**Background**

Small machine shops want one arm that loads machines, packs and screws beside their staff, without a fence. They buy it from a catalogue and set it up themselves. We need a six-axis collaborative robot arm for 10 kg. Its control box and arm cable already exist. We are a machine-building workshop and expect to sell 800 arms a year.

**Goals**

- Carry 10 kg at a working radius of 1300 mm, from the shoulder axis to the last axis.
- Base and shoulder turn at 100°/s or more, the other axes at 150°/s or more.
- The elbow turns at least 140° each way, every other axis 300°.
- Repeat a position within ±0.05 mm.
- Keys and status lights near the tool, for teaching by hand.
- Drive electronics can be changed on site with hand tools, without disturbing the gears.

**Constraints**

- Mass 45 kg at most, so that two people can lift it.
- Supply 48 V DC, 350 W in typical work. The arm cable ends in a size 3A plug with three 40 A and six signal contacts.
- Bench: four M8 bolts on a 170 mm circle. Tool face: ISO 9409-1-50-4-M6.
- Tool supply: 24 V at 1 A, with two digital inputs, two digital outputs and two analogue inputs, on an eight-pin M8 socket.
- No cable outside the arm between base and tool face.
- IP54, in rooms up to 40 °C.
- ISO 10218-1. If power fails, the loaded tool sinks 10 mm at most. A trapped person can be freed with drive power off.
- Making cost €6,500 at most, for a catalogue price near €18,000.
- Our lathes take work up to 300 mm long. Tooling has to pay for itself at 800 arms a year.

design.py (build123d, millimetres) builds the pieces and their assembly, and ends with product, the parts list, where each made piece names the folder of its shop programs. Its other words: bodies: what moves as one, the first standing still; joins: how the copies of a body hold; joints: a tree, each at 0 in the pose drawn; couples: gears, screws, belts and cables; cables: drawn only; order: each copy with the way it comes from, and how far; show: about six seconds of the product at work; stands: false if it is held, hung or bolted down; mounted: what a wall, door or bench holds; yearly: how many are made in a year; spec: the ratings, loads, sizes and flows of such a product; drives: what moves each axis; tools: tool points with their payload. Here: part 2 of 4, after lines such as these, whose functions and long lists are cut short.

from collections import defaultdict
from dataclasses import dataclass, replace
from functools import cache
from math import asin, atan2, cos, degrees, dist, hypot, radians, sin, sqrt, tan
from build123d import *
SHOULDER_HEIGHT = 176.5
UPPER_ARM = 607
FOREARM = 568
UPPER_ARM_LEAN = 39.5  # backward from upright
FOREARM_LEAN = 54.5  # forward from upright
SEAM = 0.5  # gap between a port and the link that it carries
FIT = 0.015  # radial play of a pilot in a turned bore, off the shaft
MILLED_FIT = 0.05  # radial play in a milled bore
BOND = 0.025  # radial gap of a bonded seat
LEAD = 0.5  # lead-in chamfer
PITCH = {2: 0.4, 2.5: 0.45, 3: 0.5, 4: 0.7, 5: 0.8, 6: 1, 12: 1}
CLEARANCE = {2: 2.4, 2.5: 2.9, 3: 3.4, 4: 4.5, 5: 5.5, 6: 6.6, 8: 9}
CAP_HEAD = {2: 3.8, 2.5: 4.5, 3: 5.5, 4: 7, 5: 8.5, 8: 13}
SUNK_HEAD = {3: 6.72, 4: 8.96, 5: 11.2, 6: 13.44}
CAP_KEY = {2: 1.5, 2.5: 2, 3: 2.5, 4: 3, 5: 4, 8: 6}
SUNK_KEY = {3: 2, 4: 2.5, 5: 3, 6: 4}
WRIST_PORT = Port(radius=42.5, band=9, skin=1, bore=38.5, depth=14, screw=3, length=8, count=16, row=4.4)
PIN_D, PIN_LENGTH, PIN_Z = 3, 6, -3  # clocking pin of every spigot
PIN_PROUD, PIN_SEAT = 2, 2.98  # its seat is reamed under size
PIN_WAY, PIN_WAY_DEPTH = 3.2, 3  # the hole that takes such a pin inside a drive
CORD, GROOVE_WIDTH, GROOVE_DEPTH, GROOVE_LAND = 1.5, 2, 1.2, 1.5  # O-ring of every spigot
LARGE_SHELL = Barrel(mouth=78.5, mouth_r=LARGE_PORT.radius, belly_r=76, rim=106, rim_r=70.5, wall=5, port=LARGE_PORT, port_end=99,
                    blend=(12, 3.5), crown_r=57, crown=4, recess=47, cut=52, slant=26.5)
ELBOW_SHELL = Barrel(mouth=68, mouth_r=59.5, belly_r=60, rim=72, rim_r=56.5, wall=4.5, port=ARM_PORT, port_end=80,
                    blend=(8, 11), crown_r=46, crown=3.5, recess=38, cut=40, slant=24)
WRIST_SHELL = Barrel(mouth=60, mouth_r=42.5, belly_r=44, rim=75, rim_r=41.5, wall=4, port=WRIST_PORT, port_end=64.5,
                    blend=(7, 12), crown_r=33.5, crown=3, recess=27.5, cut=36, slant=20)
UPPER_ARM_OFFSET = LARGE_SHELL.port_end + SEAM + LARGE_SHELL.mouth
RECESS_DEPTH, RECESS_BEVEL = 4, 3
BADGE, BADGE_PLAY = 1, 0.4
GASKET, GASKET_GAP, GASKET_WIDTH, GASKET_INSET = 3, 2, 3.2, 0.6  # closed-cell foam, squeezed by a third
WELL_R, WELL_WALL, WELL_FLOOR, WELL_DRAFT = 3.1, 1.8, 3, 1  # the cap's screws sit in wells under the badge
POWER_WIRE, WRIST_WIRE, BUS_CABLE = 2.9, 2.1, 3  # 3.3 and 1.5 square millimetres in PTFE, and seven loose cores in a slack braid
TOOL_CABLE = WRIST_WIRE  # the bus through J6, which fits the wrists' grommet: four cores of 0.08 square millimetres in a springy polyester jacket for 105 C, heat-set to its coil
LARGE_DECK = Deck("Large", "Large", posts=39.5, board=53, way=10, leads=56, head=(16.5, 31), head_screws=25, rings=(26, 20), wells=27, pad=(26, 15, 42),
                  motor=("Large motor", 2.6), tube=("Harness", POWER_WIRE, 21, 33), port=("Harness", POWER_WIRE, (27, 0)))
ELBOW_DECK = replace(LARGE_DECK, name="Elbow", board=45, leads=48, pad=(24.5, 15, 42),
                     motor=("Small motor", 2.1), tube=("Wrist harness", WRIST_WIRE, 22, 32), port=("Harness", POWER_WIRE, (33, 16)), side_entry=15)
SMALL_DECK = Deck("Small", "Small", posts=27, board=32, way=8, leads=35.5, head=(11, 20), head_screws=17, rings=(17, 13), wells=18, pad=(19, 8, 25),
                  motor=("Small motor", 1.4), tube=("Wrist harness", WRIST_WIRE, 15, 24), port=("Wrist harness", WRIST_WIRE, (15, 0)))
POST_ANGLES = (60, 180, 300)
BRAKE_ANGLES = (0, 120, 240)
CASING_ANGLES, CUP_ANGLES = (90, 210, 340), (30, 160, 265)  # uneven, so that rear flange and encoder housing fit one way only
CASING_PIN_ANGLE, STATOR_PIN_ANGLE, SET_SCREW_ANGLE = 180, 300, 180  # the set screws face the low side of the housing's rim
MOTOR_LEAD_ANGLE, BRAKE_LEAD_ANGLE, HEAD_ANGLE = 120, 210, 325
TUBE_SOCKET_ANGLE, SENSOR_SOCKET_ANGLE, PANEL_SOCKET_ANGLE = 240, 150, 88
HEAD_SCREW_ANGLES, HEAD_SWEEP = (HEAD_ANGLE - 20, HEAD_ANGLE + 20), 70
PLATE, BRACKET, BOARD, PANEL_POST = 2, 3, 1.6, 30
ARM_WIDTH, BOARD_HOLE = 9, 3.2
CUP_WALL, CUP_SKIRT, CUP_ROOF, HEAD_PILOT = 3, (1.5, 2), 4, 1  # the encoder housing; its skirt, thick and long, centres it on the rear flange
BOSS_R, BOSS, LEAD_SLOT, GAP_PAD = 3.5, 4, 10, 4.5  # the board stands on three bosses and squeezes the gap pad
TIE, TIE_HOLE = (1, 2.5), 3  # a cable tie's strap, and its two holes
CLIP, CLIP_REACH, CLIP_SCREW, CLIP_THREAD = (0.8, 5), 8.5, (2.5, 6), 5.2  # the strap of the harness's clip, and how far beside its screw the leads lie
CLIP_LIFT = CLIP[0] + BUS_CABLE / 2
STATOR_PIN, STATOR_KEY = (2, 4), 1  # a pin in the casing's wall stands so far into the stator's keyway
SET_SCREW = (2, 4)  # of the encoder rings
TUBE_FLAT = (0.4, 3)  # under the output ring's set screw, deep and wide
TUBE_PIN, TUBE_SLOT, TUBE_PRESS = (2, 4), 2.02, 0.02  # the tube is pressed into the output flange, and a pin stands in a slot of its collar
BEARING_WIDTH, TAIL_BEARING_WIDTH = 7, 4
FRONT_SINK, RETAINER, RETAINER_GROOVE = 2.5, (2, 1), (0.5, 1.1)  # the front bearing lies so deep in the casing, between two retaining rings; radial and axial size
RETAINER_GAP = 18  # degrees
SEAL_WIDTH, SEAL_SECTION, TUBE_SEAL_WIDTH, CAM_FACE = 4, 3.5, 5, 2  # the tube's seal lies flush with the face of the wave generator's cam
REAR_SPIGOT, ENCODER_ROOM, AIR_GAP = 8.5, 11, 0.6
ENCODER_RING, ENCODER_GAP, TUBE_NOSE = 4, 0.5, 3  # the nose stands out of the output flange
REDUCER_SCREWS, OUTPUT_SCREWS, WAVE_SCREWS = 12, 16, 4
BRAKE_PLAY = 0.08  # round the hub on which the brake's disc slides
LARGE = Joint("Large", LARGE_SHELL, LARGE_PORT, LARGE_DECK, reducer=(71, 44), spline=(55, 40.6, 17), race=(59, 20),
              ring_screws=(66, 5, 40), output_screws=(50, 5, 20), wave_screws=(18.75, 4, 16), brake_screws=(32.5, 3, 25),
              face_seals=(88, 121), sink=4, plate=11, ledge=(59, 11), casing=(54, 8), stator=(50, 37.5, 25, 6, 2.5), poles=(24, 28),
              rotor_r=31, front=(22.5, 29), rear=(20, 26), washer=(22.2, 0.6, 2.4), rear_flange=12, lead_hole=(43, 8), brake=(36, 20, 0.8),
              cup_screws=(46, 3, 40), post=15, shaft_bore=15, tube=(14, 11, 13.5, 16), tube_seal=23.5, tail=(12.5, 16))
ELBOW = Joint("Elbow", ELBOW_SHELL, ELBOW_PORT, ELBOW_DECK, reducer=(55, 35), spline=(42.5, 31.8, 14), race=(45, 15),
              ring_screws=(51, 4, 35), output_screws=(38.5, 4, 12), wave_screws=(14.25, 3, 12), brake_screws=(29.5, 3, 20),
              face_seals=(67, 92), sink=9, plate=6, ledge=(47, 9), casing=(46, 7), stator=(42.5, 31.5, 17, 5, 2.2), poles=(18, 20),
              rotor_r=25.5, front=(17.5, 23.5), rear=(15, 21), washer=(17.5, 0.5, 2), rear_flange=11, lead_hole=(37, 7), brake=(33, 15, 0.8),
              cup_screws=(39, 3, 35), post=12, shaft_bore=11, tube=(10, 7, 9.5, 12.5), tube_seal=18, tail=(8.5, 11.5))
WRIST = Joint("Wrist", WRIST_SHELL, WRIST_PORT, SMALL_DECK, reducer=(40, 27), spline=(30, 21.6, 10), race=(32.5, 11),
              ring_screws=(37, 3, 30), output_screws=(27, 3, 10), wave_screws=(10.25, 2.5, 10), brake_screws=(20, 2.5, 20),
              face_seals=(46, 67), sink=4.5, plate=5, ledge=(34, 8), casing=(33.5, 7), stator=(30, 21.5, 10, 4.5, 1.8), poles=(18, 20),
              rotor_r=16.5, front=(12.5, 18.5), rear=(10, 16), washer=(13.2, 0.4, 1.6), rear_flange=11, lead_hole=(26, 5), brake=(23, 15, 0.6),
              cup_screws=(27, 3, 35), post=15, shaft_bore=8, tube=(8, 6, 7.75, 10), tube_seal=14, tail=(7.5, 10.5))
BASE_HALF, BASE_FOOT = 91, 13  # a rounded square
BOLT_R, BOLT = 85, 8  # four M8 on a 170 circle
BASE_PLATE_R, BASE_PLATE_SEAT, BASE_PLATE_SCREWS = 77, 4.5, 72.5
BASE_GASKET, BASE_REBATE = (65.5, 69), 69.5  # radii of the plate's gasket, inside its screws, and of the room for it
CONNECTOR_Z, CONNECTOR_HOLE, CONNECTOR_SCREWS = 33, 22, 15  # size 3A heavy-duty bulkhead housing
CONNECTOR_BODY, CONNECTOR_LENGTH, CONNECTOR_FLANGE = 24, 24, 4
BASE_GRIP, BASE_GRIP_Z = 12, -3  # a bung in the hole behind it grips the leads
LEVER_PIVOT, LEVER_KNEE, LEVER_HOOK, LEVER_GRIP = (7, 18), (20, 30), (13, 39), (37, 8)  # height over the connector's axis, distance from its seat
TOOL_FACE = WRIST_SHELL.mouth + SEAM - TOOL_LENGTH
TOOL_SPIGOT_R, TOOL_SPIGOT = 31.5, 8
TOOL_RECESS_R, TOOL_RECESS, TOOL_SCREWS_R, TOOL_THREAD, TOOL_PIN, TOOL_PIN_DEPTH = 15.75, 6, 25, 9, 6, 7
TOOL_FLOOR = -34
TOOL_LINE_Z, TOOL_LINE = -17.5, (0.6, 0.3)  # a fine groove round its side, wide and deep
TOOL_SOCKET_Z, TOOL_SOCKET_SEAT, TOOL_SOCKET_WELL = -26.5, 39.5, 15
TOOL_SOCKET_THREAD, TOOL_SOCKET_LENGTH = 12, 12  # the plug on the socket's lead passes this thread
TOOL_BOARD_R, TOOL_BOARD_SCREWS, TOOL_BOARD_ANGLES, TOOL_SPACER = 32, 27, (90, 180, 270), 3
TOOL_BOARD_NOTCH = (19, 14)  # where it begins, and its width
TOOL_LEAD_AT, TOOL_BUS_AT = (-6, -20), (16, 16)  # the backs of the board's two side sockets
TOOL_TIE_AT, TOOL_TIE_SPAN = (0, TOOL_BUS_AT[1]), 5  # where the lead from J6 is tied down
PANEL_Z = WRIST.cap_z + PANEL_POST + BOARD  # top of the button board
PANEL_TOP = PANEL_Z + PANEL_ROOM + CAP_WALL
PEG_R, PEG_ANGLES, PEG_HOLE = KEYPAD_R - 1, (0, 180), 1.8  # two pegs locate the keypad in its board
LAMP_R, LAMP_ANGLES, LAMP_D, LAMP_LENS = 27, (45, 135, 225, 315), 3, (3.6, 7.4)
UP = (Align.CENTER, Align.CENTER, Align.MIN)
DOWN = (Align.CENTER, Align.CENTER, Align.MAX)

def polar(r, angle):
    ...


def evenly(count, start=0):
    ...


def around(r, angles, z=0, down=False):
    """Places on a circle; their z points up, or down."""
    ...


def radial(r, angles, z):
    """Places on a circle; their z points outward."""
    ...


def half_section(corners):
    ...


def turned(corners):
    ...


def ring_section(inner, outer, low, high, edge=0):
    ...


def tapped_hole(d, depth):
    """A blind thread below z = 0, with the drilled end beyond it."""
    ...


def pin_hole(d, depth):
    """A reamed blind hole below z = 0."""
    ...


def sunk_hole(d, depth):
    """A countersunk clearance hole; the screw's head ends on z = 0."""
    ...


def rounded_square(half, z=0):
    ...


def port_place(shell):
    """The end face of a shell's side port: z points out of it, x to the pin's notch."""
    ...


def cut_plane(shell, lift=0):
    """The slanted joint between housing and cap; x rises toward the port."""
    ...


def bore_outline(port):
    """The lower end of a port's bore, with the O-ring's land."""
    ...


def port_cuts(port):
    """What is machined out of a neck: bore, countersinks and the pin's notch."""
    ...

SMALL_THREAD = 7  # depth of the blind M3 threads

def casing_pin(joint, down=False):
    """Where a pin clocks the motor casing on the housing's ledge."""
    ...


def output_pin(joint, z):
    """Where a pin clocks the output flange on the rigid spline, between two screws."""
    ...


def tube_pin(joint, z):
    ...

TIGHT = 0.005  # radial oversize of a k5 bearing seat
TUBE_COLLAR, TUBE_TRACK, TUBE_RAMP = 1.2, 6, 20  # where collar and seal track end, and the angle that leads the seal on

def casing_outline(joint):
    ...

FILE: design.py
def casing_screws(joint):
    return radial(joint.casing[0] - 0.25, CASING_ANGLES, joint.rear_z + REAR_SPIGOT / 2)


def stator_pin(joint):
    """On the casing's outside."""
    return radial(joint.casing[0], [STATOR_PIN_ANGLE], joint.stack_z + 3)[0]


def motor_casing(joint):
    with BuildPart() as part:
        revolve(half_section(casing_outline(joint)), Axis.Z)
        with Locations(around(joint.ring_screws[0], evenly(REDUCER_SCREWS, 15), joint.brim_z)):
            Cylinder(CLEARANCE[joint.ring_screws[1]] / 2, joint.casing[1], align=UP, mode=Mode.SUBTRACT)
        with Locations(casing_screws(joint)):
            add(sunk_hole(3, joint.casing[0] - joint.stator[0] + 0.5), mode=Mode.SUBTRACT)
        with Locations(casing_pin(joint)):
            add(pin_hole(PIN_SEAT, PIN_LENGTH - PIN_PROUD), mode=Mode.SUBTRACT)
        with Locations(stator_pin(joint)):
            Cylinder((STATOR_PIN[0] - PIN_D + PIN_SEAT) / 2, joint.casing[0] - joint.stator[0] + 0.5, align=DOWN, mode=Mode.SUBTRACT)
    return part.part


def make_large_motor_casing():
    return motor_casing(LARGE)


def make_elbow_motor_casing():
    return motor_casing(ELBOW)


def make_wrist_motor_casing():
    return motor_casing(WRIST)


def rear_flange_outline(joint):
    spigot, seat, lip = joint.stator[0] + BOND - FIT, joint.rear[1] + 0.01, joint.rear_z + BEARING_WIDTH + joint.washer[2]
    collar = joint.casing[0] - CUP_SKIRT[0] - MILLED_FIT  # the encoder housing finds its place on the tube's bearing before its screws are tightened
    return [(seat, joint.rear_z, LEAD), (spigot, joint.rear_z, LEAD), (spigot, joint.rear_z + REAR_SPIGOT), (collar, joint.rear_z + REAR_SPIGOT),
            (collar, joint.brake_z, 0.3), (joint.washer[0] - 0.5, joint.brake_z, 0.3), (joint.washer[0] - 0.5, lip), (seat, lip)]


CASING_THREAD = 5.6


def rear_flange(joint):
    with BuildPart() as part:
        revolve(half_section(rear_flange_outline(joint)), Axis.Z)
        with Locations(around(joint.cup_screws[0], CUP_ANGLES, joint.rear_z)):
            Cylinder(joint.cup_screws[1] / 2, joint.rear_flange, align=UP, mode=Mode.SUBTRACT)
        with Locations(around(joint.brake_screws[0], BRAKE_ANGLES, joint.rear_z)):
            Cylinder(joint.brake_screws[1] / 2, joint.rear_flange, align=UP, mode=Mode.SUBTRACT)
        with Locations(around(joint.lead_hole[0], [MOTOR_LEAD_ANGLE], joint.rear_z)):
            Cylinder(joint.lead_hole[1] / 2, joint.rear_flange, align=UP, mode=Mode.SUBTRACT)
        with Locations(radial(joint.stator[0], CASING_ANGLES, joint.rear_z + REAR_SPIGOT / 2)):
            add(tapped_hole(3, CASING_THREAD), mode=Mode.SUBTRACT)
    return part.part


def make_large_rear_flange():
    return rear_flange(LARGE)


def make_elbow_rear_flange():
    return rear_flange(ELBOW)


def make_wrist_rear_flange():
    return rear_flange(WRIST)


def encoder_housing_outline(joint, rim=0):
    """rim is half the width of the ring that the lathe leaves for the three bosses."""
    outer, skirt, low = joint.casing[0], joint.casing[0] - CUP_SKIRT[0], joint.brake_z - CUP_SKIRT[1]
    posts, seat, pilot, under = joint.deck.posts, joint.tail[1] + 0.01, joint.deck.head[1] + FIT, joint.ceiling_z - HEAD_PILOT
    ring = [(posts + rim, joint.roof_z), (posts + rim, joint.board_z), (posts - rim, joint.board_z), (posts - rim, joint.roof_z)] if rim else []
    return [(skirt, low, 0.3), (outer, low, 0.3), (outer, joint.roof_z, LEAD), *ring, (seat, joint.roof_z, 0.3), (seat, joint.ceiling_z, LEAD),
            (pilot, joint.ceiling_z), (pilot, under, 0.3), (joint.cup_r, under), (joint.cup_r, joint.brake_z), (skirt, joint.brake_z)]


LEAD_ANGLES = (MOTOR_LEAD_ANGLE, BRAKE_LEAD_ANGLE, HEAD_ANGLE)


def clip_place(joint):
    """On the outside of the encoder housing, where a driver reaches it through the open port."""
    return radial(joint.casing[0], [degrees(atan2(CLIP_REACH, joint.casing[0] + CLIP_LIFT))], joint.clip_z)[0]


def encoder_housing(joint):
    """One turned cup holds the tube's bearing and the read head on a common axis, and leads the board's heat to the motor casing."""
    with BuildPart() as part:
        revolve(half_section(encoder_housing_outline(joint)), Axis.Z)
        with Locations(around(joint.deck.posts, POST_ANGLES, joint.board_z)):
            Cylinder(BOSS_R, BOSS, align=DOWN)
            Hole(3 / 2)
        with Locations(around(joint.casing[0], LEAD_ANGLES, joint.ceiling_z - HEAD_PILOT)):
            Box(4 * CUP_WALL, LEAD_SLOT, 2 * joint.brake[1] + ENCODER_ROOM, align=DOWN, mode=Mode.SUBTRACT)
        with Locations(around(joint.cup_screws[0], CUP_ANGLES, joint.roof_z)):
            Hole(CLEARANCE[joint.cup_screws[1]] / 2)
        with Locations(around(joint.deck.head_screws, HEAD_SCREW_ANGLES, joint.roof_z)):
            Hole(CLEARANCE[2] / 2)
        with Locations(clip_place(joint)):
            add(tapped_hole(CLIP_SCREW[0], CLIP_THREAD), mode=Mode.SUBTRACT)
    return part.part


def make_large_encoder_housing():
    return encoder_housing(LARGE)


def make_elbow_encoder_housing():
    return encoder_housing(ELBOW)


def make_wrist_encoder_housing():
    return encoder_housing(WRIST)


def shaft_outline(joint, stock=0):
    """stock is what the lathe leaves for grinding on the two journals and on the encoder ring's seat."""
    front, rear, rotor, bore = joint.front[0] + TIGHT + stock, joint.rear[0] + TIGHT + stock, joint.rotor_r - BOND, joint.shaft_bore
    magnets, tail = joint.stack_z - 2, joint.tail_r - FIT + stock
    groove, land = joint.front[0] - RETAINER_GROOVE[0], joint.front_z - RETAINER_GROOVE[1]
    return [(bore, joint.nose_z, 0.3), (front, joint.nose_z, LEAD), (front, land), (groove, land), (groove, joint.front_z), (front, joint.front_z),
            (front, joint.front_top), (joint.front[0] + 1.7, joint.front_top), (joint.front[0] + 1.7, joint.floor_z + 1),
            (joint.rotor_r + 1, joint.floor_z + 1, 0.3), (joint.rotor_r + 1, magnets), (rotor, magnets), (rotor, magnets + joint.stator[2] + 4, LEAD),
            (joint.rear[0] + 1.7, magnets + joint.stator[2] + 4), (joint.rear[0] + 1.7, joint.rear_z), (rear, joint.rear_z), (rear, joint.rear_z + BEARING_WIDTH + 1, 0.3),
            (joint.hub_r, joint.rear_z + BEARING_WIDTH + 1), (joint.hub_r, joint.ring_z, 0.1), (tail, joint.ring_z), (tail, joint.tail_z, 0.3), (bore, joint.tail_z, 0.3)]


def wave_thread(joint):
    return 2 * joint.wave_screws[1] + round(1.6 * PITCH[joint.wave_screws[1]], 1)


def motor_shaft(joint):
    with BuildPart() as part:
        revolve(half_section(shaft_outline(joint)), Axis.Z)
        with Locations(around(joint.flats, (0, 180), joint.brake_z)):  # flats that drive the brake disc and take the encoder ring's set screw
            Box(2, 2 * joint.hub_r, joint.tail_z - joint.brake_z, align=(Align.MIN, Align.CENTER, Align.MIN), mode=Mode.SUBTRACT)
        with Locations(around(joint.wave_screws[0], evenly(WAVE_SCREWS), joint.nose_z, down=True)):
            add(tapped_hole(joint.wave_screws[1], wave_thread(joint)), mode=Mode.SUBTRACT)
    return part.part


def make_large_motor_shaft():
    return motor_shaft(LARGE)


def make_elbow_motor_shaft():
    return motor_shaft(ELBOW)


def make_wrist_motor_shaft():
    return motor_shaft(WRIST)


def tool_flange_outline():
    port, step = WRIST_PORT, TOOL_FACE + TOOL_SPIGOT
    return [(0, TOOL_FACE + TOOL_RECESS), (TOOL_RECESS_R, TOOL_FACE + TOOL_RECESS), (TOOL_RECESS_R, TOOL_FACE, LEAD), (TOOL_SPIGOT_R, TOOL_FACE, LEAD), (TOOL_SPIGOT_R, step),
            (port.radius, step, 1), (port.radius, -port.band), (port.neck, -port.band), (port.neck, 0), (port.bore, 0, LEAD), *bore_outline(port),
            (port.throat, -port.depth), (port.throat, TOOL_FLOOR), (0, TOOL_FLOOR)]


TOOL_SOCKET = radial(TOOL_SOCKET_SEAT, [0], TOOL_SOCKET_Z)[0]


def make_tool_flange():
    with BuildPart() as part:
        revolve(half_section(tool_flange_outline()), Axis.Z)
        revolve(ring_section(WRIST_PORT.radius - TOOL_LINE[1], WRIST_PORT.radius, TOOL_LINE_Z - TOOL_LINE[0], TOOL_LINE_Z), Axis.Z, mode=Mode.SUBTRACT)
        add(port_cuts(WRIST_PORT), mode=Mode.SUBTRACT)
        with Locations(around(TOOL_SCREWS_R, evenly(4, 45), TOOL_FACE, down=True)):
            add(tapped_hole(6, TOOL_THREAD), mode=Mode.SUBTRACT)
        with Locations(around(TOOL_SCREWS_R, [0], TOOL_FACE, down=True)):
            add(pin_hole(TOOL_PIN, TOOL_PIN_DEPTH), mode=Mode.SUBTRACT)
        with Locations(around(TOOL_BOARD_SCREWS, TOOL_BOARD_ANGLES, TOOL_FLOOR)):
            add(tapped_hole(3, SMALL_THREAD), mode=Mode.SUBTRACT)
        with Locations(TOOL_SOCKET):
            Cylinder(TOOL_SOCKET_WELL / 2, 5, align=UP, mode=Mode.SUBTRACT)
            Cylinder(TOOL_SOCKET_THREAD / 2, 8, align=DOWN, mode=Mode.SUBTRACT)
    return part.part


# Pieces cut from sheet, and boards

def spider(hub, reach):
    """A hub with an arm to each standoff."""
    with BuildSketch() as sketch:
        Circle(hub)
        for angle in POST_ANGLES:
            SlotCenterPoint(polar(reach / 2, angle), polar(reach, angle), ARM_WIDTH)
        fillet([v for v in sketch.vertices() if abs(hypot(v.X, v.Y) - hub) < 0.01 and abs(v.Y) > 0.01], 2)
    return sketch.sketch


def cable_bracket(deck):
    with BuildPart() as bracket:
        extrude(spider(deck.way + 4, deck.posts), BRACKET)
        Hole(deck.way)
        with Locations(around(deck.posts, POST_ANGLES, BRACKET)):
            Hole(CLEARANCE[3] / 2)
        with Locations(around(deck.wells, POST_ANGLES, BRACKET)):
            Hole(3 / 2)
    return bracket.part


def make_large_cable_bracket():
    return cable_bracket(LARGE_DECK)


def make_small_cable_bracket():
    return cable_bracket(SMALL_DECK)


def make_base_plate():
    with BuildPart() as plate:
        Cylinder(BASE_PLATE_R, PLATE, align=UP)
        with Locations(around(BASE_PLATE_SCREWS, evenly(4), PLATE)):
            Hole(CLEARANCE[3] / 2)
    return plate.part


def make_base_gasket():
    with BuildPart() as ring:
        Cylinder(BASE_GASKET[1], GASKET, align=UP)
        Hole(BASE_GASKET[0])
    return ring.part


def badge(shell):
    with BuildPart() as part:
        extrude(rounded_square(shell.recess - RECESS_BEVEL - BADGE_PLAY), BADGE)
    return part.part


def make_large_badge():
    return badge(LARGE_SHELL)


def make_elbow_badge():
    return badge(ELBOW_SHELL)


def make_wrist_badge():
    return badge(WRIST_SHELL)


def oval(shell, inset):
    """Four arcs that follow the slanted edge of a shell."""
    c, s = polar(1, shell.slant)
    high = shell.radius(shell.cut + shell.radius(shell.cut) * s / c) / c
    low = shell.radius(shell.cut - shell.belly_r * s / c) / c
    a, b, middle = (high + low) / 2 - inset, shell.radius(shell.cut) - inset, (high - low) / 2 + GASKET_GAP / 2 * s / c
    lead = (hypot(a, b) + a + b) * (a - b) / 2
    x, y = b / hypot(a, b), a / hypot(a, b)
    x, y = lead / a + (a - lead / a) * x, (a - lead / a) * y
    with BuildSketch() as sketch:
        with BuildLine():
            for k in (1, -1):
                ThreePointArc((middle + k * x, -k * y), (middle + k * a, 0), (middle + k * x, k * y))
                ThreePointArc((middle + k * x, k * y), (middle, k * b), (middle - k * x, k * y))
        make_face()
    return sketch.sketch


def gasket(shell):
    with BuildPart() as part:
        extrude(oval(shell, GASKET_INSET), GASKET)
        extrude(oval(shell, GASKET_INSET + GASKET_WIDTH), GASKET, mode=Mode.SUBTRACT)
    return part.part


def make_large_gasket():
    return gasket(LARGE_SHELL)


def make_elbow_gasket():
    return gasket(ELBOW_SHELL)


def make_wrist_gasket():
    return gasket(WRIST_SHELL)


def round_board(radius, screws, cable_way=0):
    with BuildPart() as board:
        Cylinder(radius, BOARD, align=UP)
        with Locations(screws):
            Cylinder(BOARD_HOLE / 2, BOARD, align=UP, mode=Mode.SUBTRACT)
        if cable_way:
            Hole(cable_way)
    return board.part


def drive_board(deck):
    with BuildPart() as board:
        add(round_board(deck.board, around(deck.posts, POST_ANGLES), deck.way))
        for centre, d in power_pins(deck):
            with Locations(tuple(centre)):
                Cylinder(d / 2, BOARD, align=UP, mode=Mode.SUBTRACT)
    return board.part


def make_large_drive_board():
    return drive_board(LARGE_DECK)


def make_elbow_drive_board():
    return drive_board(ELBOW_DECK)


def make_small_drive_board():
    return drive_board(SMALL_DECK)


def make_button_board():
    with BuildPart() as board:
        add(round_board(SMALL_DECK.board, around(SMALL_DECK.posts, POST_ANGLES)))
        with Locations(around(PEG_R, PEG_ANGLES, BOARD)):
            Hole(PEG_HOLE / 2)
    return board.part


def make_tool_board():
    with BuildPart() as board:
        add(round_board(TOOL_BOARD_R, around(TOOL_BOARD_SCREWS, TOOL_BOARD_ANGLES)))
        with BuildSketch():
            with Locations((TOOL_BOARD_NOTCH[0], 0)):
                RectangleRounded(TOOL_BOARD_R, TOOL_BOARD_NOTCH[1], 1, align=(Align.MIN, Align.CENTER))
        extrude(amount=BOARD, mode=Mode.SUBTRACT)
        with Locations([(TOOL_TIE_AT[0], TOOL_TIE_AT[1] + side * TOOL_TIE_SPAN / 2, BOARD) for side in (-1, 1)]):
            Hole(TIE_HOLE / 2)
    return board.part



FACE_CORD, FACE_GROOVE = 1, (1.4, 0.8)  # O-rings in the reducer's faces, and their groove
BRIM = 3  # clamped rim of the flexspline


def face_groove(bore, z, way):
    r = (bore + FACE_CORD) / 2
    return ring_section(r - FACE_GROOVE[0] / 2, r + FACE_GROOVE[0] / 2, *sorted((z, z + way * FACE_GROOVE[1])))


def make_flexspline(joint):
    (outer, length), pitch, race = joint.reducer, joint.spline[1], joint.race[0]
    with BuildPart() as part:
        revolve(half_section([(pitch - 1, 1.5), (pitch - 0.1, 1.5), (pitch - 0.1, joint.spline[2]), (pitch - 0.4, joint.spline[2] + 1), (pitch - 0.4, length - BRIM),
                              (outer, length - BRIM), (outer, length, 0.3), (race - 1, length), (race - 1, length - BRIM + 0.6), (pitch - 1, length - BRIM + 0.6)]), Axis.Z)
        revolve(face_groove(joint.face_seals[1], length, -1), Axis.Z, mode=Mode.SUBTRACT)
        with Locations(around(joint.ring_screws[0], evenly(REDUCER_SCREWS, 15), length)):
            Hole(CLEARANCE[joint.ring_screws[1]] / 2, BRIM)
    return part.part


def make_roller_outer_ring(joint):
    (outer, length), (race, low) = joint.reducer, joint.race
    with BuildPart() as part:
        revolve(ring_section(race + 0.05, outer, low, length - BRIM, 0.3), Axis.Z)
        with Locations(around(joint.ring_screws[0], evenly(REDUCER_SCREWS, 15), length)):
            Hole(CLEARANCE[joint.ring_screws[1]] / 2)
    return part.part


def make_roller_inner_ring(joint):
    with BuildPart() as part:
        revolve(ring_section(joint.spline[1] + 1.5, joint.race[0] - 0.05, joint.spline[2], joint.reducer[1] - BRIM - 0.5, 0.3), Axis.Z)
    return part.part


def make_rigid_spline(joint):
    outer, pitch, length = joint.spline
    with BuildPart() as part:
        revolve(ring_section(pitch + 0.1, outer, 0, length, 0.3), Axis.Z)
        revolve(face_groove(joint.face_seals[0], 0, 1), Axis.Z, mode=Mode.SUBTRACT)
        with Locations(around(joint.output_screws[0], evenly(OUTPUT_SCREWS))):
            Cylinder(joint.output_screws[1] / 2, length - 2, align=UP, mode=Mode.SUBTRACT)
        with Locations(output_pin(joint, 0)):
            Cylinder(PIN_WAY / 2, PIN_WAY_DEPTH, align=UP, mode=Mode.SUBTRACT)
    return part.part

def make_wave_generator(joint):
    """The cam with its thin ball bearing, drawn round. The tube's seal sits in its face, ahead of the screws, and keeps the grease out of the hollow shaft."""
    (circle, d, _), cam, back, seat = joint.wave_screws, joint.spline[1] - 1.1, joint.spline[2] + 2, joint.nose_z - joint.spline_z
    pocket, pilot, heads, stop = circle + CAP_HEAD[d] / 2 + 0.5, joint.front[0] + 0.01, seat - joint.wave_web, CAM_FACE + TUBE_SEAL_WIDTH
    with BuildPart() as part:
        revolve(half_section([(joint.tube_seal, CAM_FACE, LEAD), (cam, CAM_FACE, 0.3), (cam, back, 0.3), (pilot + 3, back), (pilot + 3, seat + 2, 0.3), (pilot, seat + 2, 0.3), (pilot, seat),
                              (joint.shaft_bore, seat), (joint.shaft_bore, heads), (pocket, heads), (pocket, stop), (joint.tube_seal, stop)]), Axis.Z)
        with Locations(around(circle, evenly(WAVE_SCREWS), seat)):
            Cylinder(CLEARANCE[d] / 2, joint.wave_web, align=DOWN, mode=Mode.SUBTRACT)
    return part.part


def make_stator(joint):
    outer, inner, stack, *_ = joint.stator
    with BuildPart() as part:
        revolve(ring_section(inner, outer, 0, stack, 0.2), Axis.Z)
        with Locations(around(inner, evenly(joint.poles[0]))):
            Box(2.4, 1.2, stack, align=UP, mode=Mode.SUBTRACT)  # slot mouths
        with Locations(around(outer, [STATOR_PIN_ANGLE])):
            Box(2 * STATOR_KEY + 0.4, STATOR_PIN[0] + 0.1, stack, align=UP, mode=Mode.SUBTRACT)  # keyway
    return part.part


def make_winding(joint):
    outer, inner, stack, end, rim = joint.stator
    with BuildPart() as part:
        for low, high in ((-end, 0), (stack, stack + end)):
            revolve(ring_section(inner + 1.3, outer - rim, low, high, 1), Axis.Z)
        for z in (-end, stack + end):
            with Locations(around((outer + inner) / 2, evenly(joint.poles[0], 5), z)):
                Box(outer - inner + 2, 1, 1.5 * end, mode=Mode.SUBTRACT)  # between the coils
    return part.part


def make_magnet_ring(joint):
    outer, stack = joint.stator[1] - AIR_GAP, joint.stator[2]
    with BuildPart() as part:
        revolve(ring_section(joint.rotor_r, outer, -2, stack + 2, 0.3), Axis.Z)
        with Locations(around(outer, evenly(joint.poles[1]), stack / 2)):
            Box(outer - joint.rotor_r, 0.5, stack + 4, mode=Mode.SUBTRACT)  # between the magnets
    return part.part


BRAKE_FACE, BRAKE_DISC, BRAKE_ARMATURE, BRAKE_GAP, BRAKE_SLEEVE = 2, 3, 2.5, 0.15, 2.6


def make_brake_coil(joint):
    """Coil body and friction face, held apart by three sleeves."""
    low, length = BRAKE_FACE + BRAKE_DISC + BRAKE_ARMATURE + BRAKE_GAP, joint.brake[1]
    with BuildPart() as part:
        revolve(ring_section(joint.washer[0], joint.brake_r, 0, BRAKE_FACE), Axis.Z)
        revolve(ring_section(joint.brake_bore + 1, joint.brake_r, low, length, 0.4), Axis.Z)
        with Locations(around(joint.brake_screws[0], BRAKE_ANGLES)):
            Cylinder(BRAKE_SLEEVE, low + 1, align=UP)
            Cylinder(CLEARANCE[joint.brake_screws[1]] / 2, length, align=UP, mode=Mode.SUBTRACT)
    return part.part


def make_brake_armature(joint):
    low = BRAKE_FACE + BRAKE_DISC
    with BuildPart() as part:
        revolve(ring_section(joint.brake_bore + 1, joint.brake_r - 0.5, low, low + BRAKE_ARMATURE), Axis.Z)
        with Locations(around(joint.brake_screws[0], BRAKE_ANGLES, low)):
            Cylinder(BRAKE_SLEEVE + 0.2, BRAKE_ARMATURE, align=UP, mode=Mode.SUBTRACT)
    return part.part


def make_brake_disc(joint):
    with BuildPart() as part:
        with BuildSketch(Plane.XY.offset(BRAKE_FACE)):
            Circle(joint.brake_bore)
            Rectangle(2 * (joint.flats + BRAKE_PLAY), 4 * joint.hub_r, mode=Mode.INTERSECT)
        bore = extrude(amount=BRAKE_DISC, mode=Mode.PRIVATE)
        with Locations((0, 0, BRAKE_FACE)):
            Cylinder(joint.brake_screws[0] - BRAKE_SLEEVE - 0.5, BRAKE_DISC, align=UP)
        add(bore, mode=Mode.SUBTRACT)
    return part.part


def set_screw_place(r):
    """In an encoder ring, at a radius."""
    return radial(r, [SET_SCREW_ANGLE], ENCODER_RING / 2)[0]


def encoder_ring(bore, outer, collar=()):
    """A steel ring with the magnetic track on its rear face; a set screw holds it."""
    with BuildPart() as ring:
        revolve(half_section([(bore, 0, 0.1), (outer, 0), (outer, ENCODER_RING), *(collar or [(bore, ENCODER_RING)])]), Axis.Z)
        with Locations(set_screw_place(outer)):
            Cylinder(SET_SCREW[0] / 2, outer - bore + 0.5, align=DOWN, mode=Mode.SUBTRACT)
    return ring.part


def make_motor_encoder_ring(joint):
    return encoder_ring(joint.tail_r, joint.deck.rings[0])


def make_output_encoder_ring(joint):
    """The tube's bearing stops on its collar."""
    bore, collar, top = joint.tail[0] + TIGHT + 0.01, joint.tail[0] + 1, joint.tail_bearing_z - joint.output_ring_z
    return encoder_ring(bore, joint.deck.rings[1], [(collar, ENCODER_RING), (collar, top), (bore, top)])


HEAD_THREAD = 4.6


def make_read_head(deck):
    """Hangs under z = 0, with a step over each ring. Its outer arc lies against the pilot of the encoder housing."""
    (inner, outer), step = deck.head, deck.rings[1] + 1
    low, high = (k * (ENCODER_RING + ENCODER_GAP) + ENCODER_GAP - ENCODER_ROOM for k in (1, 2))
    with BuildPart() as part:
        section = half_section([(inner, 0), (outer, 0), (outer, low), (step, low), (step, high), (inner, high)])
        revolve(section.rotate(Axis.Z, HEAD_ANGLE - HEAD_SWEEP / 2), Axis.Z, HEAD_SWEEP)
        with Locations(around(deck.head_screws, HEAD_SCREW_ANGLES)):
            Hole(2 / 2, HEAD_THREAD)
    return part.part


# Bought: bearings, seals and small parts

BALLS = {BEARING_WIDTH: (3.5, 1.9), TAIL_BEARING_WIDTH: (1.6, 1)}  # ball, and wall of the inner ring, by a bearing's width


def ball_row(radii, width, play=0):
    with BuildPart() as row:
        with Locations((0, 0, width / 2)):
            Torus(sum(radii) / 2, BALLS[width][0] / 2 + play)
    return row.part


def make_inner_ring(radii, width=BEARING_WIDTH):
    """With its row of balls, drawn as a ring."""
    outer = radii[0] + BALLS[width][1]
    with BuildPart() as ring:
        revolve(half_section([(radii[0], 0, 0.3), (outer, 0), (outer, width), (radii[0], width, 0.3)]), Axis.Z)
        add(ball_row(radii, width))
    return ring.part


def make_outer_ring(radii, width=BEARING_WIDTH):
    """With its two seals."""
    inner = radii[0] + BALLS[width][1] + 0.2
    with BuildPart() as ring:
        revolve(half_section([(inner, 0), (radii[1], 0, 0.3), (radii[1], width, 0.3), (inner, width)]), Axis.Z)
        add(ball_row(radii, width, 0.02), mode=Mode.SUBTRACT)
    return ring.part


def retaining_ring(inner):
    """One flat turn without lugs."""
    with BuildPart() as ring:
        revolve(ring_section(inner, inner + RETAINER[0], 0, RETAINER[1]), Axis.Z, 360 - RETAINER_GAP)
    return ring.part


def make_bore_retainer(joint):
    return retaining_ring(joint.front[1] + RETAINER_GROOVE[0] - RETAINER[0])


def make_shaft_retainer(joint):
    return retaining_ring(joint.front[0] - RETAINER_GROOVE[0])


WASHER_PRESS = 0.15  # drawn so far into the bearing and the rear flange; free, it stands about 1.5 higher


def make_wave_washer(joint):
    inner, sheet, height = joint.washer
    wave = (height - sheet) / 2 + WASHER_PRESS
    def crest(r):
        return Edge.make_spline([(*polar(r, a), wave + wave * cos(radians(3 * a))) for a in evenly(36)], periodic=True)
    with BuildPart() as washer:
        extrude(Face.make_surface_from_curves(crest(inner), crest(joint.rear[1] - 0.2)), amount=sheet, dir=(0, 0, 1))
    return washer.part


def lip_seal(shaft, seat, width):
    outer = seat + 0.05  # sold over size
    return turned([(shaft - 0.1, 1), (shaft + 0.8, 0.6), (shaft + 1.4, width - 1), (outer - 1, width - 1), (outer - 1, 0), (outer, 0), (outer, width, 0.3), (shaft + 0.6, width)])


def make_shaft_seal(joint):
    return lip_seal(joint.front[0], joint.front[0] + SEAL_SECTION, SEAL_WIDTH)


def make_tube_seal(joint):
    return lip_seal(joint.tube[0], joint.tube_seal, TUBE_SEAL_WIDTH)


GUARD = 1.2


def make_guard_ring(joint):
    """Caps the tube's nose, on which it is stretched by 3%, and leaves its whole bore to the plugs."""
    inner, grip = joint.tube[1], round(0.97 * (joint.tube[0] - 0.5), 1)
    return turned([(inner, -GUARD, 0.6), (grip + GUARD, -GUARD, 0.4), (grip + GUARD, TUBE_NOSE - 0.5), (grip, TUBE_NOSE - 0.5, 0.3), (grip, 0), (inner, 0)])


def make_lead_sleeve(joint):
    hole, length = joint.lead_hole[1] / 2, joint.rear_flange
    return turned([(hole - 0.9, -length), (hole + 0.1, -length, 0.3), (hole + 0.1, 0), (hole + 0.4, 0), (hole + 0.4, 0.8), (hole - 0.9, 0.8, 0.3)])


def make_gap_pad(deck):
    with BuildPart() as pad:
        Box(*deck.pad[1:], GAP_PAD, align=UP)
    return pad.part


def wire_pitch(wire):
    return (wire + BUS_CABLE + 0.2) / 2


def slit_grommet(outline, wire):
    """It grips the three leads, and goes on sideways over them once they are threaded."""
    with BuildPart() as part:
        revolve(half_section(outline), Axis.Z)
        with BuildSketch():
            Circle(BUS_CABLE / 2 - 0.05)
            with Locations((0, wire_pitch(wire)), (0, -wire_pitch(wire))):
                Circle(wire / 2 - 0.05)
            with Locations((0, -wire_pitch(wire))):
                Rectangle(0.3, 30, align=(Align.CENTER, Align.MIN))
        extrude(amount=20, both=True, mode=Mode.SUBTRACT)
    return part.part


def make_strain_relief(deck):
    neck, flange = deck.way + 0.1, deck.way + 1.5
    return slit_grommet([(0, -2), (flange, -2, 0.8), (flange, 0), (neck, 0), (neck, BRACKET), (flange, BRACKET), (flange, BRACKET + 1, 0.4), (0, BRACKET + 1)], deck.tube[1])


def make_base_strain_relief():
    r = CONNECTOR_HOLE / 2 + 0.2
    return slit_grommet([(0, -BASE_GRIP), (r, -BASE_GRIP, 1), (r, 0, 0.4), (0, 0)], POWER_WIRE)


def cable_tie(span, behind, ahead):
    """Drawn shut through two holes along z; it lies behind what it is tied to, and ahead of the leads."""
    thick, wide = TIE
    with BuildPart() as tie:
        with BuildSketch(Plane.YZ):
            with Locations((0, (ahead - behind) / 2)):
                RectangleRounded(span + thick, ahead + behind + 2 * thick, thick + 0.3)
                RectangleRounded(span - thick, ahead + behind, 0.3, mode=Mode.SUBTRACT)
        extrude(amount=wide / 2, both=True)
        with Locations((0, span / 2, ahead / 2 + thick)):  # the head
            Box(wide + 2, 3.5, ahead, align=(Align.CENTER, Align.MIN, Align.CENTER))
    return tie.part


def make_harness_clip(wire):
    """A flat P-clip: it folds round the three leads of a finished harness, and its screw draws it shut."""
    thick, wide = CLIP
    with BuildPart() as clip:
        with BuildSketch(Plane.YZ):
            Rectangle(CLIP_REACH, 2 * thick, align=(Align.MIN, Align.MIN))
            with Locations((CLIP_REACH, CLIP_LIFT)):
                SlotCenterToCenter(2 * wire_pitch(wire), 2 * CLIP_LIFT)
                Circle(BUS_CABLE / 2 - 0.05, mode=Mode.SUBTRACT)
                with Locations((-wire_pitch(wire), 0), (wire_pitch(wire), 0)):
                    Circle(wire / 2 - 0.05, mode=Mode.SUBTRACT)
                Rectangle(2 * wire_pitch(wire), wire / 2, mode=Mode.SUBTRACT)
        extrude(amount=wide / 2, both=True)
        Cylinder(wide / 2, 2 * thick, align=UP)
        Cylinder(CLEARANCE[CLIP_SCREW[0]] / 2, 2 * thick, align=UP, mode=Mode.SUBTRACT)
    return clip.part


def make_lead_tie():
    return cable_tie(TOOL_TIE_SPAN, BOARD, TOOL_CABLE)


def make_o_ring(bore, cord):
    with BuildPart() as ring:
        Torus((bore + cord) / 2, cord / 2)
    return ring.part


SEALING_SCREW = 10  # length of the button cap's screws


def screw(d, length, head, top, key, socket):
    with BuildPart() as part:
        revolve(half_section([(0, -length), (d / 2, -length, 0.1 * d), *head, (0, top)]), Axis.Z)
        with BuildSketch(Plane.XY.offset(top)):
            RegularPolygon(key / 2, 6, major_radius=False)
        extrude(amount=-socket, mode=Mode.SUBTRACT)
    return part.part


def make_cap_screw(d, length):  # ISO 4762
    return screw(d, length, [(d / 2, 0), (CAP_HEAD[d] / 2, 0), (CAP_HEAD[d] / 2, d, 0.08 * d)], d, CAP_KEY[d], 0.55 * d)


def make_sunk_screw(d, length):  # ISO 10642
    return screw(d, length, [(d / 2, (d - SUNK_HEAD[d]) / 2), (SUNK_HEAD[d] / 2, 0)], 0, SUNK_KEY[d], 0.44 * d)


def make_button_screw(length):  # ISO 7380, M3
    return screw(3, length, [(1.5, 0), (2.85, 0), (2.85, 0.25), (2.6, 0.66), (2, 1.25), (1.25, 1.65)], 1.65, 2, 1)


def make_sealing_screw():
    return make_button_screw(SEALING_SCREW)


def make_mounting_bolt():  # ISO 4762; drawn down to the face of the bench
    return make_cap_screw(BOLT, BASE_FOOT)


def make_set_screw(d, length):  # ISO 4026
    return screw(d, length, [(d / 2, 0)], 0, 0.9, 0.6 * d)


def make_pin(d=PIN_D, length=PIN_LENGTH):  # ISO 2338
    return turned([(0, 0), (d / 2, 0, d / 10), (d / 2, length, d / 10), (0, length)])


STUD, STANDOFF_FLATS = 6, 5.5


def make_standoff(length):
    with BuildPart() as part:
        with BuildSketch():
            RegularPolygon(STANDOFF_FLATS / 2, 6, major_radius=False, rotation=30)
        extrude(amount=length)
        revolve(half_section([(0, 0), (1.17, 0), (1.17, -0.75), (1.5, -0.75), (1.5, -STUD, 0.3), (0, -STUD)]), Axis.Z)
        with Locations((0, 0, length)):
            Cylinder(3 / 2, STUD, align=DOWN, mode=Mode.SUBTRACT)
    return part.part


def make_spacer():
    return turned([(1.6, 0), (3, 0, 0.2), (3, TOOL_SPACER, 0.2), (1.6, TOOL_SPACER)])


def make_light_pipe():
    length = PANEL_TOP - PANEL_Z - 1.5
    with BuildPart() as pipe:
        with BuildSketch():
            SlotOverall(LAMP_LENS[1], LAMP_LENS[0], rotation=90)
        extrude(amount=0.6)
        fillet(pipe.edges().group_by(Axis.Z)[-1], 0.4)
        revolve(half_section([(0, -length), (LAMP_D / 2 - 0.05, -length, 0.3), (LAMP_D / 2 - 0.05, 0), (0, 0)]), Axis.Z)
    return pipe.part


def make_tool_socket():
    """M8 socket, 8 pins, on an M12 x 1 panel thread."""
    r, length = TOOL_SOCKET_THREAD / 2, TOOL_SOCKET_LENGTH
    with BuildPart() as part:
        revolve(half_section([(0, -length), (r, -length, 0.5), (r, 0), (r + 1, 0), (r + 1, 1.5, 0.4), (5, 1.5), (5, 3, 0.4), (4, 3), (4, -4), (2.7, -4), (2.7, 2.5), (0, 2.5)]), Axis.Z)
        with Locations((0, 0, 2.5), *around(1.7, evenly(7), 2.5)):
            Hole(0.35, 4)
    return part.part


def make_connector_housing():
    with BuildPart() as part:
        with BuildSketch():
            RectangleRounded(CONNECTOR_BODY + 4, 2 * CONNECTOR_SCREWS + 9, 4)
        extrude(amount=CONNECTOR_FLANGE)
        with BuildSketch():
            RectangleRounded(CONNECTOR_BODY, CONNECTOR_BODY, 3)
        extrude(amount=CONNECTOR_LENGTH)
        with BuildSketch():
            RectangleRounded(21, 21, 2)
        extrude(amount=CONNECTOR_LENGTH, mode=Mode.SUBTRACT)
        with Locations((0, -CONNECTOR_SCREWS, CONNECTOR_FLANGE), (0, CONNECTOR_SCREWS, CONNECTOR_FLANGE)):
            Hole(CLEARANCE[3] / 2, CONNECTOR_FLANGE)
    return part.part


def make_connector_insert():
    with BuildPart() as part:
        with BuildSketch(Plane.XY.offset(1)):
            RectangleRounded(21, 21, 2)
        extrude(amount=CONNECTOR_LENGTH - 3)
        with Locations([(-4.5, y, CONNECTOR_LENGTH - 2) for y in (-6.5, 0, 6.5)]):  # power contacts
            Hole(2.2, 10)
        with Locations([(x, y, CONNECTOR_LENGTH - 2) for x in (2, 6.5) for y in (-6.5, 0, 6.5)]):  # signal contacts
            Hole(1.1, 10)
    return part.part


def make_connector_lever():
    side, cheek = CONNECTOR_BODY / 2, 2.5
    with BuildPart() as part:
        with BuildSketch(Plane.XZ.offset(side), Plane.XZ.offset(-side - cheek)):
            for a, b, width in ((LEVER_PIVOT, LEVER_KNEE, 7), (LEVER_KNEE, LEVER_GRIP, 8), (LEVER_KNEE, LEVER_HOOK, 5)):
                SlotCenterPoint(((a[0] + b[0]) / 2, (a[1] + b[1]) / 2), b, width)
        extrude(amount=cheek)
        with Locations((LEVER_GRIP[0], 0, LEVER_GRIP[1])):
            Cylinder(6, 2 * (side + cheek), rotation=(90, 0, 0))
    return part.part


@dataclass(frozen=True)
class Connector:
    """A socket on a board and its plug. The long side lies along y, and the latch toward +x."""
    text: str
    length: float
    width: float
    height: float
    mated: float
    pitch: float
    ways: int
    hole: float = 0  # for the pins of a power connector, which its sprung contacts hold together

    latched = property(lambda c: not c.hole)

    def nose(self, play=0):
        """One corner is cut, so that the plug enters one way only."""
        x, y, key = self.width / 2 - 0.7 - play, self.length / 2 - 1.2 - play, self.width / 4
        with BuildSketch(Plane.XY.offset(self.height)) as sketch:
            Polygon((-x, -y), (x, -y), (x, y), (key - x, y), (-x, y - key), align=None)
        return sketch.sketch


def power_connector(series, ways, amps, pitch, hole, size):
    return Connector(f"keyed power connector {series}, {ways} ways, {amps} A a contact, peak {2 * amps} A", *size, pitch, ways, hole)


def signal_connector(ways, pitch=1.25):
    return Connector(f"keyed and latched wire-to-board connector, {pitch:g} mm pitch, {ways} ways, 1 A a contact", pitch * ways + 3.25, 4.2, 4, 7.3, pitch, ways)


# No two kinds of lead at a board have the same plug, and each harness plug passes the tube that it is threaded through
CONNECTORS = {"Harness": power_connector("XT60", 2, 30, 7.2, 4.5, (15.5, 8.1, 16, 28)), "Wrist harness": power_connector("XT30", 2, 15, 5, 1.8, (10.2, 5.2, 10, 17)),
              "Large motor": power_connector("MR60", 3, 30, 6, 3.8, (20.5, 8, 16, 28)), "Small motor": power_connector("MR30", 3, 15, 3.5, 1.9, (13.5, 5.2, 10, 17)),
              "Brake": signal_connector(2), "Thermistor": signal_connector(3), "Panel": signal_connector(4), "Encoder": signal_connector(6),
              "Bus": signal_connector(7), "Tool lead": signal_connector(8, pitch=1)}
SIGNAL_PLUG = CONNECTORS["Brake"].mated
CATCH = 0.5
SIDE_PINS, SIDE_PIN_HOLE = 0.85, 2.7  # of the XT60's side socket, ahead of its back


def lying(name, at, angle):
    """The place of a side socket on a board's top; its plug comes from the given angle."""
    return Pos(*at, CONNECTORS[name].width / 2) * radial(0, [angle], 0)[0]


def board_sockets(deck):
    """Connector and place of each socket. All stand on the board's top, where a finger reaches them once the cap is off."""
    def standing(name, r, angle):
        return name, around(r, [angle])[0]
    return {"motor": standing(deck.motor[0], deck.motor_socket, MOTOR_LEAD_ANGLE), "thermistor": standing("Thermistor", deck.sensor_socket, SENSOR_SOCKET_ANGLE),
            "brake": standing("Brake", deck.signal_sockets, BRAKE_LEAD_ANGLE), "encoder": standing("Encoder", deck.signal_sockets, HEAD_ANGLE),
            "tube power": standing(deck.tube[0], deck.tube[2], TUBE_SOCKET_ANGLE), "tube bus": standing("Bus", deck.tube[3], TUBE_SOCKET_ANGLE),
            "port power": (deck.port[0], lying(deck.port[0], (deck.side_entry, 0), 0)) if deck.side_entry else standing(deck.port[0], deck.port_socket, 0),
            "port bus": ("Bus", Pos(deck.port[2])), **({"panel": standing("Panel", deck.signal_sockets, PANEL_SOCKET_ANGLE)} if deck is SMALL_DECK else {})}


def power_pins(deck):
    """Centre and size of the plated holes that take the pins of the power sockets."""
    pins = []
    for name, place in board_sockets(deck).values():
        kind, upright = CONNECTORS[name], way(place)[2] > 0
        pins += [(point(place, (0, (k - (kind.ways - 1) / 2) * kind.pitch, SIDE_PINS))[:2], kind.hole if upright else SIDE_PIN_HOLE) for k in range(kind.ways) if kind.hole]
    return pins


TOOL_SOCKETS = {"bus": ("Bus", lying("Bus", TOOL_BUS_AT, 180)), "lead": ("Tool lead", lying("Tool lead", TOOL_LEAD_AT, 90))}


def socket_piece(name, place):
    return f"{name} {'side ' if abs(way(place)[2]) < 0.5 else ''}socket"


def make_socket(name):
    kind = CONNECTORS[name]
    with BuildPart() as socket:
        Box(kind.width, kind.length, kind.height, align=UP)
        extrude(kind.nose(), 1 - kind.height if kind.latched else -kind.height / 2, mode=Mode.SUBTRACT)
        if kind.latched:
            with BuildSketch(Plane.XZ):
                Polygon((kind.width / 2, kind.height - 1.5), (kind.width / 2 + CATCH, kind.height - 1.5), (kind.width / 2, kind.height), align=None)
            extrude(amount=1, both=True)
    return socket.part


def make_plug(name):
    kind = CONNECTORS[name]
    x, hook = kind.width / 2, kind.height - 1.55
    with BuildPart() as plug:
        with Locations((0, 0, kind.height)):
            Box(kind.width, kind.length - 2 * kind.latched, kind.mated - kind.height, align=UP)
        if kind.latched:
            extrude(kind.nose(0.05), 1.2 - kind.height)
            with BuildSketch(Plane.XZ):
                Polygon((x + CATCH + 0.7, hook - 1), (x + CATCH + 0.7, kind.mated), (x, kind.mated), (x, kind.mated - 0.8), (x + CATCH + 0.1, kind.mated - 0.8),
                        (x + CATCH + 0.1, hook), (x + 0.05, hook), align=None)
            extrude(amount=1.2, both=True)
        else:
            fillet(plug.edges().filter_by(Axis.Z), kind.width / 5)
            extrude(kind.nose(), 0.2 - kind.height / 2)
    return plug.part


# Where everything stands, what holds it, and in which order it goes in

places, bodies, joins, cables = defaultdict(list), defaultdict(list), [], []
LINKS = ["base", "shoulder", "upper arm", "forearm", "wrist 1", "wrist 2", "tool"]
bodies.update({link: [] for link in LINKS})


def put(piece, body, place):
    places[piece].append(place)
    bodies[body].append(f"{piece}-{len(places[piece])}")
    return bodies[body][-1]


def point(place, at=(0, 0, 0)):
    return [round(v, 4) for v in (place * Pos(at)).position]


def way(place, along=(0, 0, 1)):
    return [round(v, 6) for v in (place * Pos(along)).position - place.position]


def step(copies, place, travel):
    """The copies come in along the z of place: from above it, or from below if travel is negative."""
    return {"put": copies if isinstance(copies, list) else [copies], "from": way(place, (0, 0, 1 if travel > 0 else -1)), "travel": abs(travel)}


def group(name, first, *steps):
    return {"group": name, "steps": [{"put": first if isinstance(first, list) else [first]}, *steps]}


def stretched(copy):
    return {"put": [copy], "in_place": "opened"}


def screws(piece, body, place, spots, travel):
    """Parallel screws in one step."""
    return step([put(piece, body, place * spot) for spot in spots], place * spots[0], travel)


def cap_screws(row, body, place, angles, z, down=False, travel=None):
    r, d, length = row
    return screws(f"Cap screw M{d}x{length}", body, place, around(r, angles, z, down), travel or length + 25)


def sunk_screws(d, length, body, spots):
    return [step(put(f"Countersunk screw M{d}x{length}", body, spot), spot, length + 10) for spot in spots]


def connect(name, board, body, top, spot, plugged=True):
    """A socket that is soldered to its board, and the step in which its plug goes in. top is the board's face."""
    socket = put(socket_piece(name, spot), body, top * spot)
    joins.append([socket, board, "solder"])
    if not plugged:
        return socket, None
    plug = put(f"{name} plug", body, top * spot)
    joins.append([plug, socket, "snap" if CONNECTORS[name].latched else "press"])
    if way(spot)[2]:
        return socket, step(plug, top * spot, 10)
    return socket, {"put": [plug], "path": [way(top * spot, (0, 0, CONNECTORS[name].height / 2 + 2 * CONNECTORS[name].latched)), way(top, (0, 0, 45))]}


def press_pin(owner, body, face, piece="Clocking pin", sunk=PIN_LENGTH - PIN_PROUD):
    """A pin that is pressed so far into a face."""
    pin = put(piece, body, face * Pos(0, 0, -sunk))
    joins.append([pin, owner, "press"])
    return step(pin, face, 15)


def fit_spigot(owner, port, body, place):
    """The clocking pin and the O-ring of a spigot."""
    ring = put(f"O-ring {2 * (port.land - CORD):g}x{CORD}", body, place * Pos(0, 0, GROOVE_LAND + GROOVE_WIDTH / 2 - port.depth))
    return [press_pin(owner, body, place * radial(port.spigot, [0], PIN_Z)[0]), stretched(ring)]


def tie_down(piece, owner, body, place):
    tie = put(piece, body, place)
    joins.append([tie, owner, "linked"])
    return {"put": [tie], "in_place": "tied"}


def close_port(port, cover, body, place):
    """The ring of screws in a port, and the band over them, which lies captive between the two links."""
    steps = sunk_screws(port.screw, port.length, body, [place * spot for spot in radial(port.screw_r, port.angles, port.screw_z)])
    return [*steps, stretched(put(cover, body, place))]


def build_drive(axis, joint, housing_piece, place, body, output_body, port, collar=0):
    """One joint, from its shaft to its cable bracket. place is its housing's, port that of the port which its flange enters."""
    size, deck, rotor, last = joint.name, joint.deck, f"{axis} rotor", output_body == "tool"
    def at(z):
        return place * Pos(0, 0, z)
    def out(z):
        return port * Pos(0, 0, z + joint.shell.mouth + SEAM + collar)
    shell = put(housing_piece, body, place)
    casing = put(f"{size} motor casing", body, place)
    shaft = put(f"{size} motor shaft", rotor, place)
    magnets = put(f"{size} magnet ring", rotor, at(joint.stack_z))
    stator = [put(f"{size} {part}", body, at(joint.stack_z)) for part in ("stator", "winding")]
    front, rear = ([put(f"{size} {end} bearing inner ring", rotor, at(z)), put(f"{size} {end} bearing outer ring", body, at(z))]
                   for end, z in (("front", joint.front_z), ("rear", joint.rear_z)))
    tail = [put(f"{size} tail bearing inner ring", output_body, out(joint.tail_bearing_z)), put(f"{size} tail bearing outer ring", body, at(joint.tail_bearing_z))]
    seal, tube_seal = put(f"{size} shaft seal", body, at(casing_outline(joint)[0][1])), put(f"{size} tube seal", rotor, at(joint.spline_z + CAM_FACE))
    retainers = put(f"{size} bore retainer", body, at(joint.front_top)), put(f"{size} shaft retainer", rotor, at(joint.front_z - RETAINER[1]))
    washer = put(f"{size} wave washer", body, at(joint.rear_z + BEARING_WIDTH - WASHER_PRESS))
    flange = put(f"{size} rear flange", body, place)
    sleeve = put(f"{size} lead sleeve", body, place * around(joint.lead_hole[0], [MOTOR_LEAD_ANGLE], joint.brake_z)[0])
    brake = [put(f"{size} brake {part}", owner, at(joint.brake_z)) for part, owner in (("coil", body), ("armature", body), ("disc", rotor))]
    motor_ring = put(f"{size} motor encoder ring", rotor, at(joint.ring_z))
    reducer = [put(f"{size} flexspline", body, at(joint.spline_z)), put(f"{size} roller outer ring", body, at(joint.spline_z)),
               put(f"{size} roller inner ring", output_body, out(joint.spline_z)), put(f"{size} rigid spline", output_body, out(joint.spline_z)),
               put(f"{size} wave generator", rotor, at(joint.spline_z))]
    squeeze = FACE_GROOVE[1] - FACE_CORD / 2
    spline_seal = put(f"O-ring {joint.face_seals[0]}x{FACE_CORD}", output_body, out(joint.spline_z + squeeze))
    brim_seal = put(f"O-ring {joint.face_seals[1]}x{FACE_CORD}", body, at(joint.brim_z - squeeze))
    output = put("Collared output flange" if collar else f"{size} output flange", output_body, port)
    tube = put(f"{size} cable tube", output_body, out(0))
    guard = put(f"{size} guard ring", output_body, out(joint.mouth_z))
    output_ring = put(f"{size} output encoder ring", output_body, out(joint.output_ring_z))
    cup, head = put(f"{size} encoder housing", body, place), put(f"{deck.size} read head", body, at(joint.ceiling_z))
    pad = put(f"{deck.size} gap pad", body, place * around(deck.pad[0], [MOTOR_LEAD_ANGLE], joint.roof_z)[0])
    board = put(f"{deck.name} drive board", body, at(joint.board_z))
    bracket = put(f"{deck.size} cable bracket", body, at(joint.bracket_z))
    relief = put(f"{deck.name} strain relief", body, at(joint.bracket_z) * Rot(0, 0, TUBE_SOCKET_ANGLE))
    spare = "tube power" if last else "panel"
    sockets = {role: connect(name, board, body, at(joint.board_z + BOARD), spot, role != spare) for role, (name, spot) in board_sockets(deck).items()}
    clip = put(f"{deck.port[0]} clip", body, place * clip_place(joint))
    own, near = ("motor", "thermistor", "brake", "encoder"), ("port power", "port bus")
    # The front bearing takes the wave generator's thrust both ways: each of its rings lies between a shoulder and a retaining ring.
    # The shaft is pressed into it against a sleeve that stands in the seal's empty seat
    # The tail bearing's outer ring floats in the encoder housing, which lifts off it; a puller then takes the bearing off the tube
    joins.extend([[magnets, shaft, "glue"], [stator[0], casing, "glue"], [front[0], shaft, "press"], [rear[0], shaft, "press"],
                  [tail[0], tube, "press"], [seal, casing, "press"], [tube_seal, reducer[4], "press"], [tube, output, "press"], [guard, tube, "press"],
                  [sleeve, flange, "press"], [pad, cup, "glue"], [relief, bracket, "press"]])
    def posts(length, z):
        return screws(f"Standoff M3x{length}", body, place, around(deck.posts, POST_ANGLES, z), 20)
    def set_screw(owner, flat, ring):
        return screws("Set screw M{}x{}".format(*SET_SCREW), owner, ring, [set_screw_place(flat + SET_SCREW[1])], 12)
    long, key = 2.4 * joint.shell.mouth, joint.casing[0] - joint.stator[0] + STATOR_KEY
    clipping = [*(sockets[role][1] for role in near), step(clip, place * port_place(joint.shell), 45),
                screws("Cap screw M{}x{}".format(*CLIP_SCREW), body, place, [clip_place(joint) * Pos(0, 0, 2 * CLIP[0])], 12)]
    steps = [
        group(f"{axis} shaft", shaft, step(magnets, place, 90), step(rear, place, 50)),
        group(f"{axis} motor", casing, press_pin(casing, body, place * casing_pin(joint)), press_pin(casing, body, place * stator_pin(joint), "Stator pin", key),
              step(front, place, 70), step(retainers[0], place, 70), step(stator, place, 70), step(f"@{axis} shaft", place, 110),
              step(retainers[1], place, -30), step(seal, place, -25), step(washer, place, 45), step(flange, place, 50),
              *sunk_screws(3, 8, body, [place * spot for spot in casing_screws(joint)]), step(sleeve, place, 20), step(brake, place, 35),
              cap_screws(joint.brake_screws, body, place, BRAKE_ANGLES, joint.brake_top), step(motor_ring, place, 15), set_screw(rotor, joint.flats, at(joint.ring_z))),
        group(f"{axis} reducer", reducer, step(spline_seal, place, -10), step(brim_seal, place, 10)),
        group(f"{axis} output", output, press_pin(output, output_body, out(0) * output_pin(joint, joint.spline_z)),
              press_pin(output, output_body, out(0) * tube_pin(joint, joint.spline_z), "Tube pin", TUBE_PIN[1] - TUBE_COLLAR), step(tube, place, 25), step(guard, place, -25),
              *fit_spigot(output, joint.output, output_body, port)),
        group(f"{axis} encoder", cup, step(head, place, -45), cap_screws((deck.head_screws, 2, 8), body, place, HEAD_SCREW_ANGLES, joint.roof_z)),
        group(f"{axis} board", board, step([socket for socket, _ in sockets.values()], place, 15)),
        group(axis, shell, step(f"@{axis} motor", place, -long), step(f"@{axis} reducer", place, -70),
              cap_screws(joint.ring_screws, body, place, evenly(REDUCER_SCREWS, 15), joint.spline_z + joint.race[1], down=True),
              cap_screws(joint.wave_screws, rotor, place, evenly(WAVE_SCREWS), joint.nose_z - joint.wave_web, down=True), step(tube_seal, place, -20),
              step(f"@{axis} output", place, -long),
              cap_screws(joint.output_screws, output_body, out(0), evenly(OUTPUT_SCREWS), joint.spline_z - joint.plate, down=True),
              step(output_ring, place, 60), set_screw(output_body, joint.tail[0] - TUBE_FLAT[0], out(joint.output_ring_z)), step(tail, place, 50),
              step(f"@{axis} encoder", place, 80), cap_screws(joint.cup_screws, body, place, CUP_ANGLES, joint.roof_z),
              step(pad, place, 50), step(f"@{axis} board", place, 50),
              posts(joint.post, joint.board_z + BOARD), *(sockets[role][1] for role in own), step(bracket, place, 40),
              posts(PANEL_POST, joint.cap_z) if last else cap_screws((deck.posts, 3, 8), body, place, POST_ANGLES, joint.cap_z),
              *([] if joint is ELBOW else clipping))]
    return {"axis": axis, "joint": joint, "place": place, "body": body, "output body": output_body, "housing": shell, "steps": steps, "clipping": clipping,
            "cabling": [step(relief, place, 12), *(plug for role, (_, plug) in sockets.items() if plug and role not in own + near)],
            "motor": [stator[0], magnets], "gear": [reducer[4], reducer[0] if LINKS.index(body) > LINKS.index(output_body) else reducer[3]]}


def close_cap(drive):
    joint, place, body = drive["joint"], drive["place"], drive["body"]
    seal = put(f"{joint.name} gasket", body, place * Location(cut_plane(joint.shell)))
    joins.append([seal, drive["housing"], "glue"])  # self-adhesive on this side
    steps = [*drive["cabling"], step(seal, place, 60)]
    if drive["output body"] == "tool":
        board, pad = put("Button board", body, place * Pos(0, 0, PANEL_Z - BOARD)), put("Keypad", body, place * Pos(0, 0, PANEL_Z))
        cover = put("Button cap", body, place)
        pipes = [put("Light pipe", body, place * spot) for spot in around(LAMP_R, LAMP_ANGLES, PANEL_TOP)]
        joins.extend([pipe, cover, "glue"] for pipe in pipes)
        socket, plug = connect("Panel", board, body, place, around(joint.deck.signal_sockets, [PANEL_SOCKET_ANGLE], PANEL_Z - BOARD, down=True)[0])
        return [*steps, group("button board", board, step(socket, place, -15), plug), step("@button board", place, 20), step(pad, place, 20), step(cover, place, 90), step(pipes, place, 15),
                screws("Sealing screw", body, place, around(joint.deck.posts, POST_ANGLES, PANEL_Z + 3), 25)]
    cover = put(f"{joint.name} cap", body, place)
    plate = put(f"{joint.name} badge", body, place * Pos(0, 0, joint.shell.top - RECESS_DEPTH))
    joins.append([plate, cover, "glue"])  # self-adhesive: it seals the wells, and peels off from the notch to reach their screws
    return [*steps, step(cover, place, 110), cap_screws((joint.deck.wells, 3, 6), body, place, POST_ANGLES, joint.cap_z + WELL_FLOOR, travel=45), step(plate, place, 15)]


def frame(origin, z, x):
    return Location(Plane(origin, x_dir=x, z_dir=z))


UPWARD = Vector(0, *polar(1, 90 - UPPER_ARM_LEAN))
FORWARD = Vector(0, *polar(1, 90 + FOREARM_LEAN))
SHOULDER_AT = Vector(0, 0, SHOULDER_HEIGHT)
ELBOW_AT = SHOULDER_AT + UPWARD * UPPER_ARM
WRIST_AT = ELBOW_AT + FORWARD * FOREARM
J1 = frame(SHOULDER_AT, (0, 0, 1), (1, 0, 0))
J2 = frame(SHOULDER_AT + (UPPER_ARM_OFFSET, 0, 0), (1, 0, 0), UPWARD)
J3 = frame(ELBOW_AT + (UPPER_ARM_OFFSET, 0, 0), (1, 0, 0), -UPWARD)
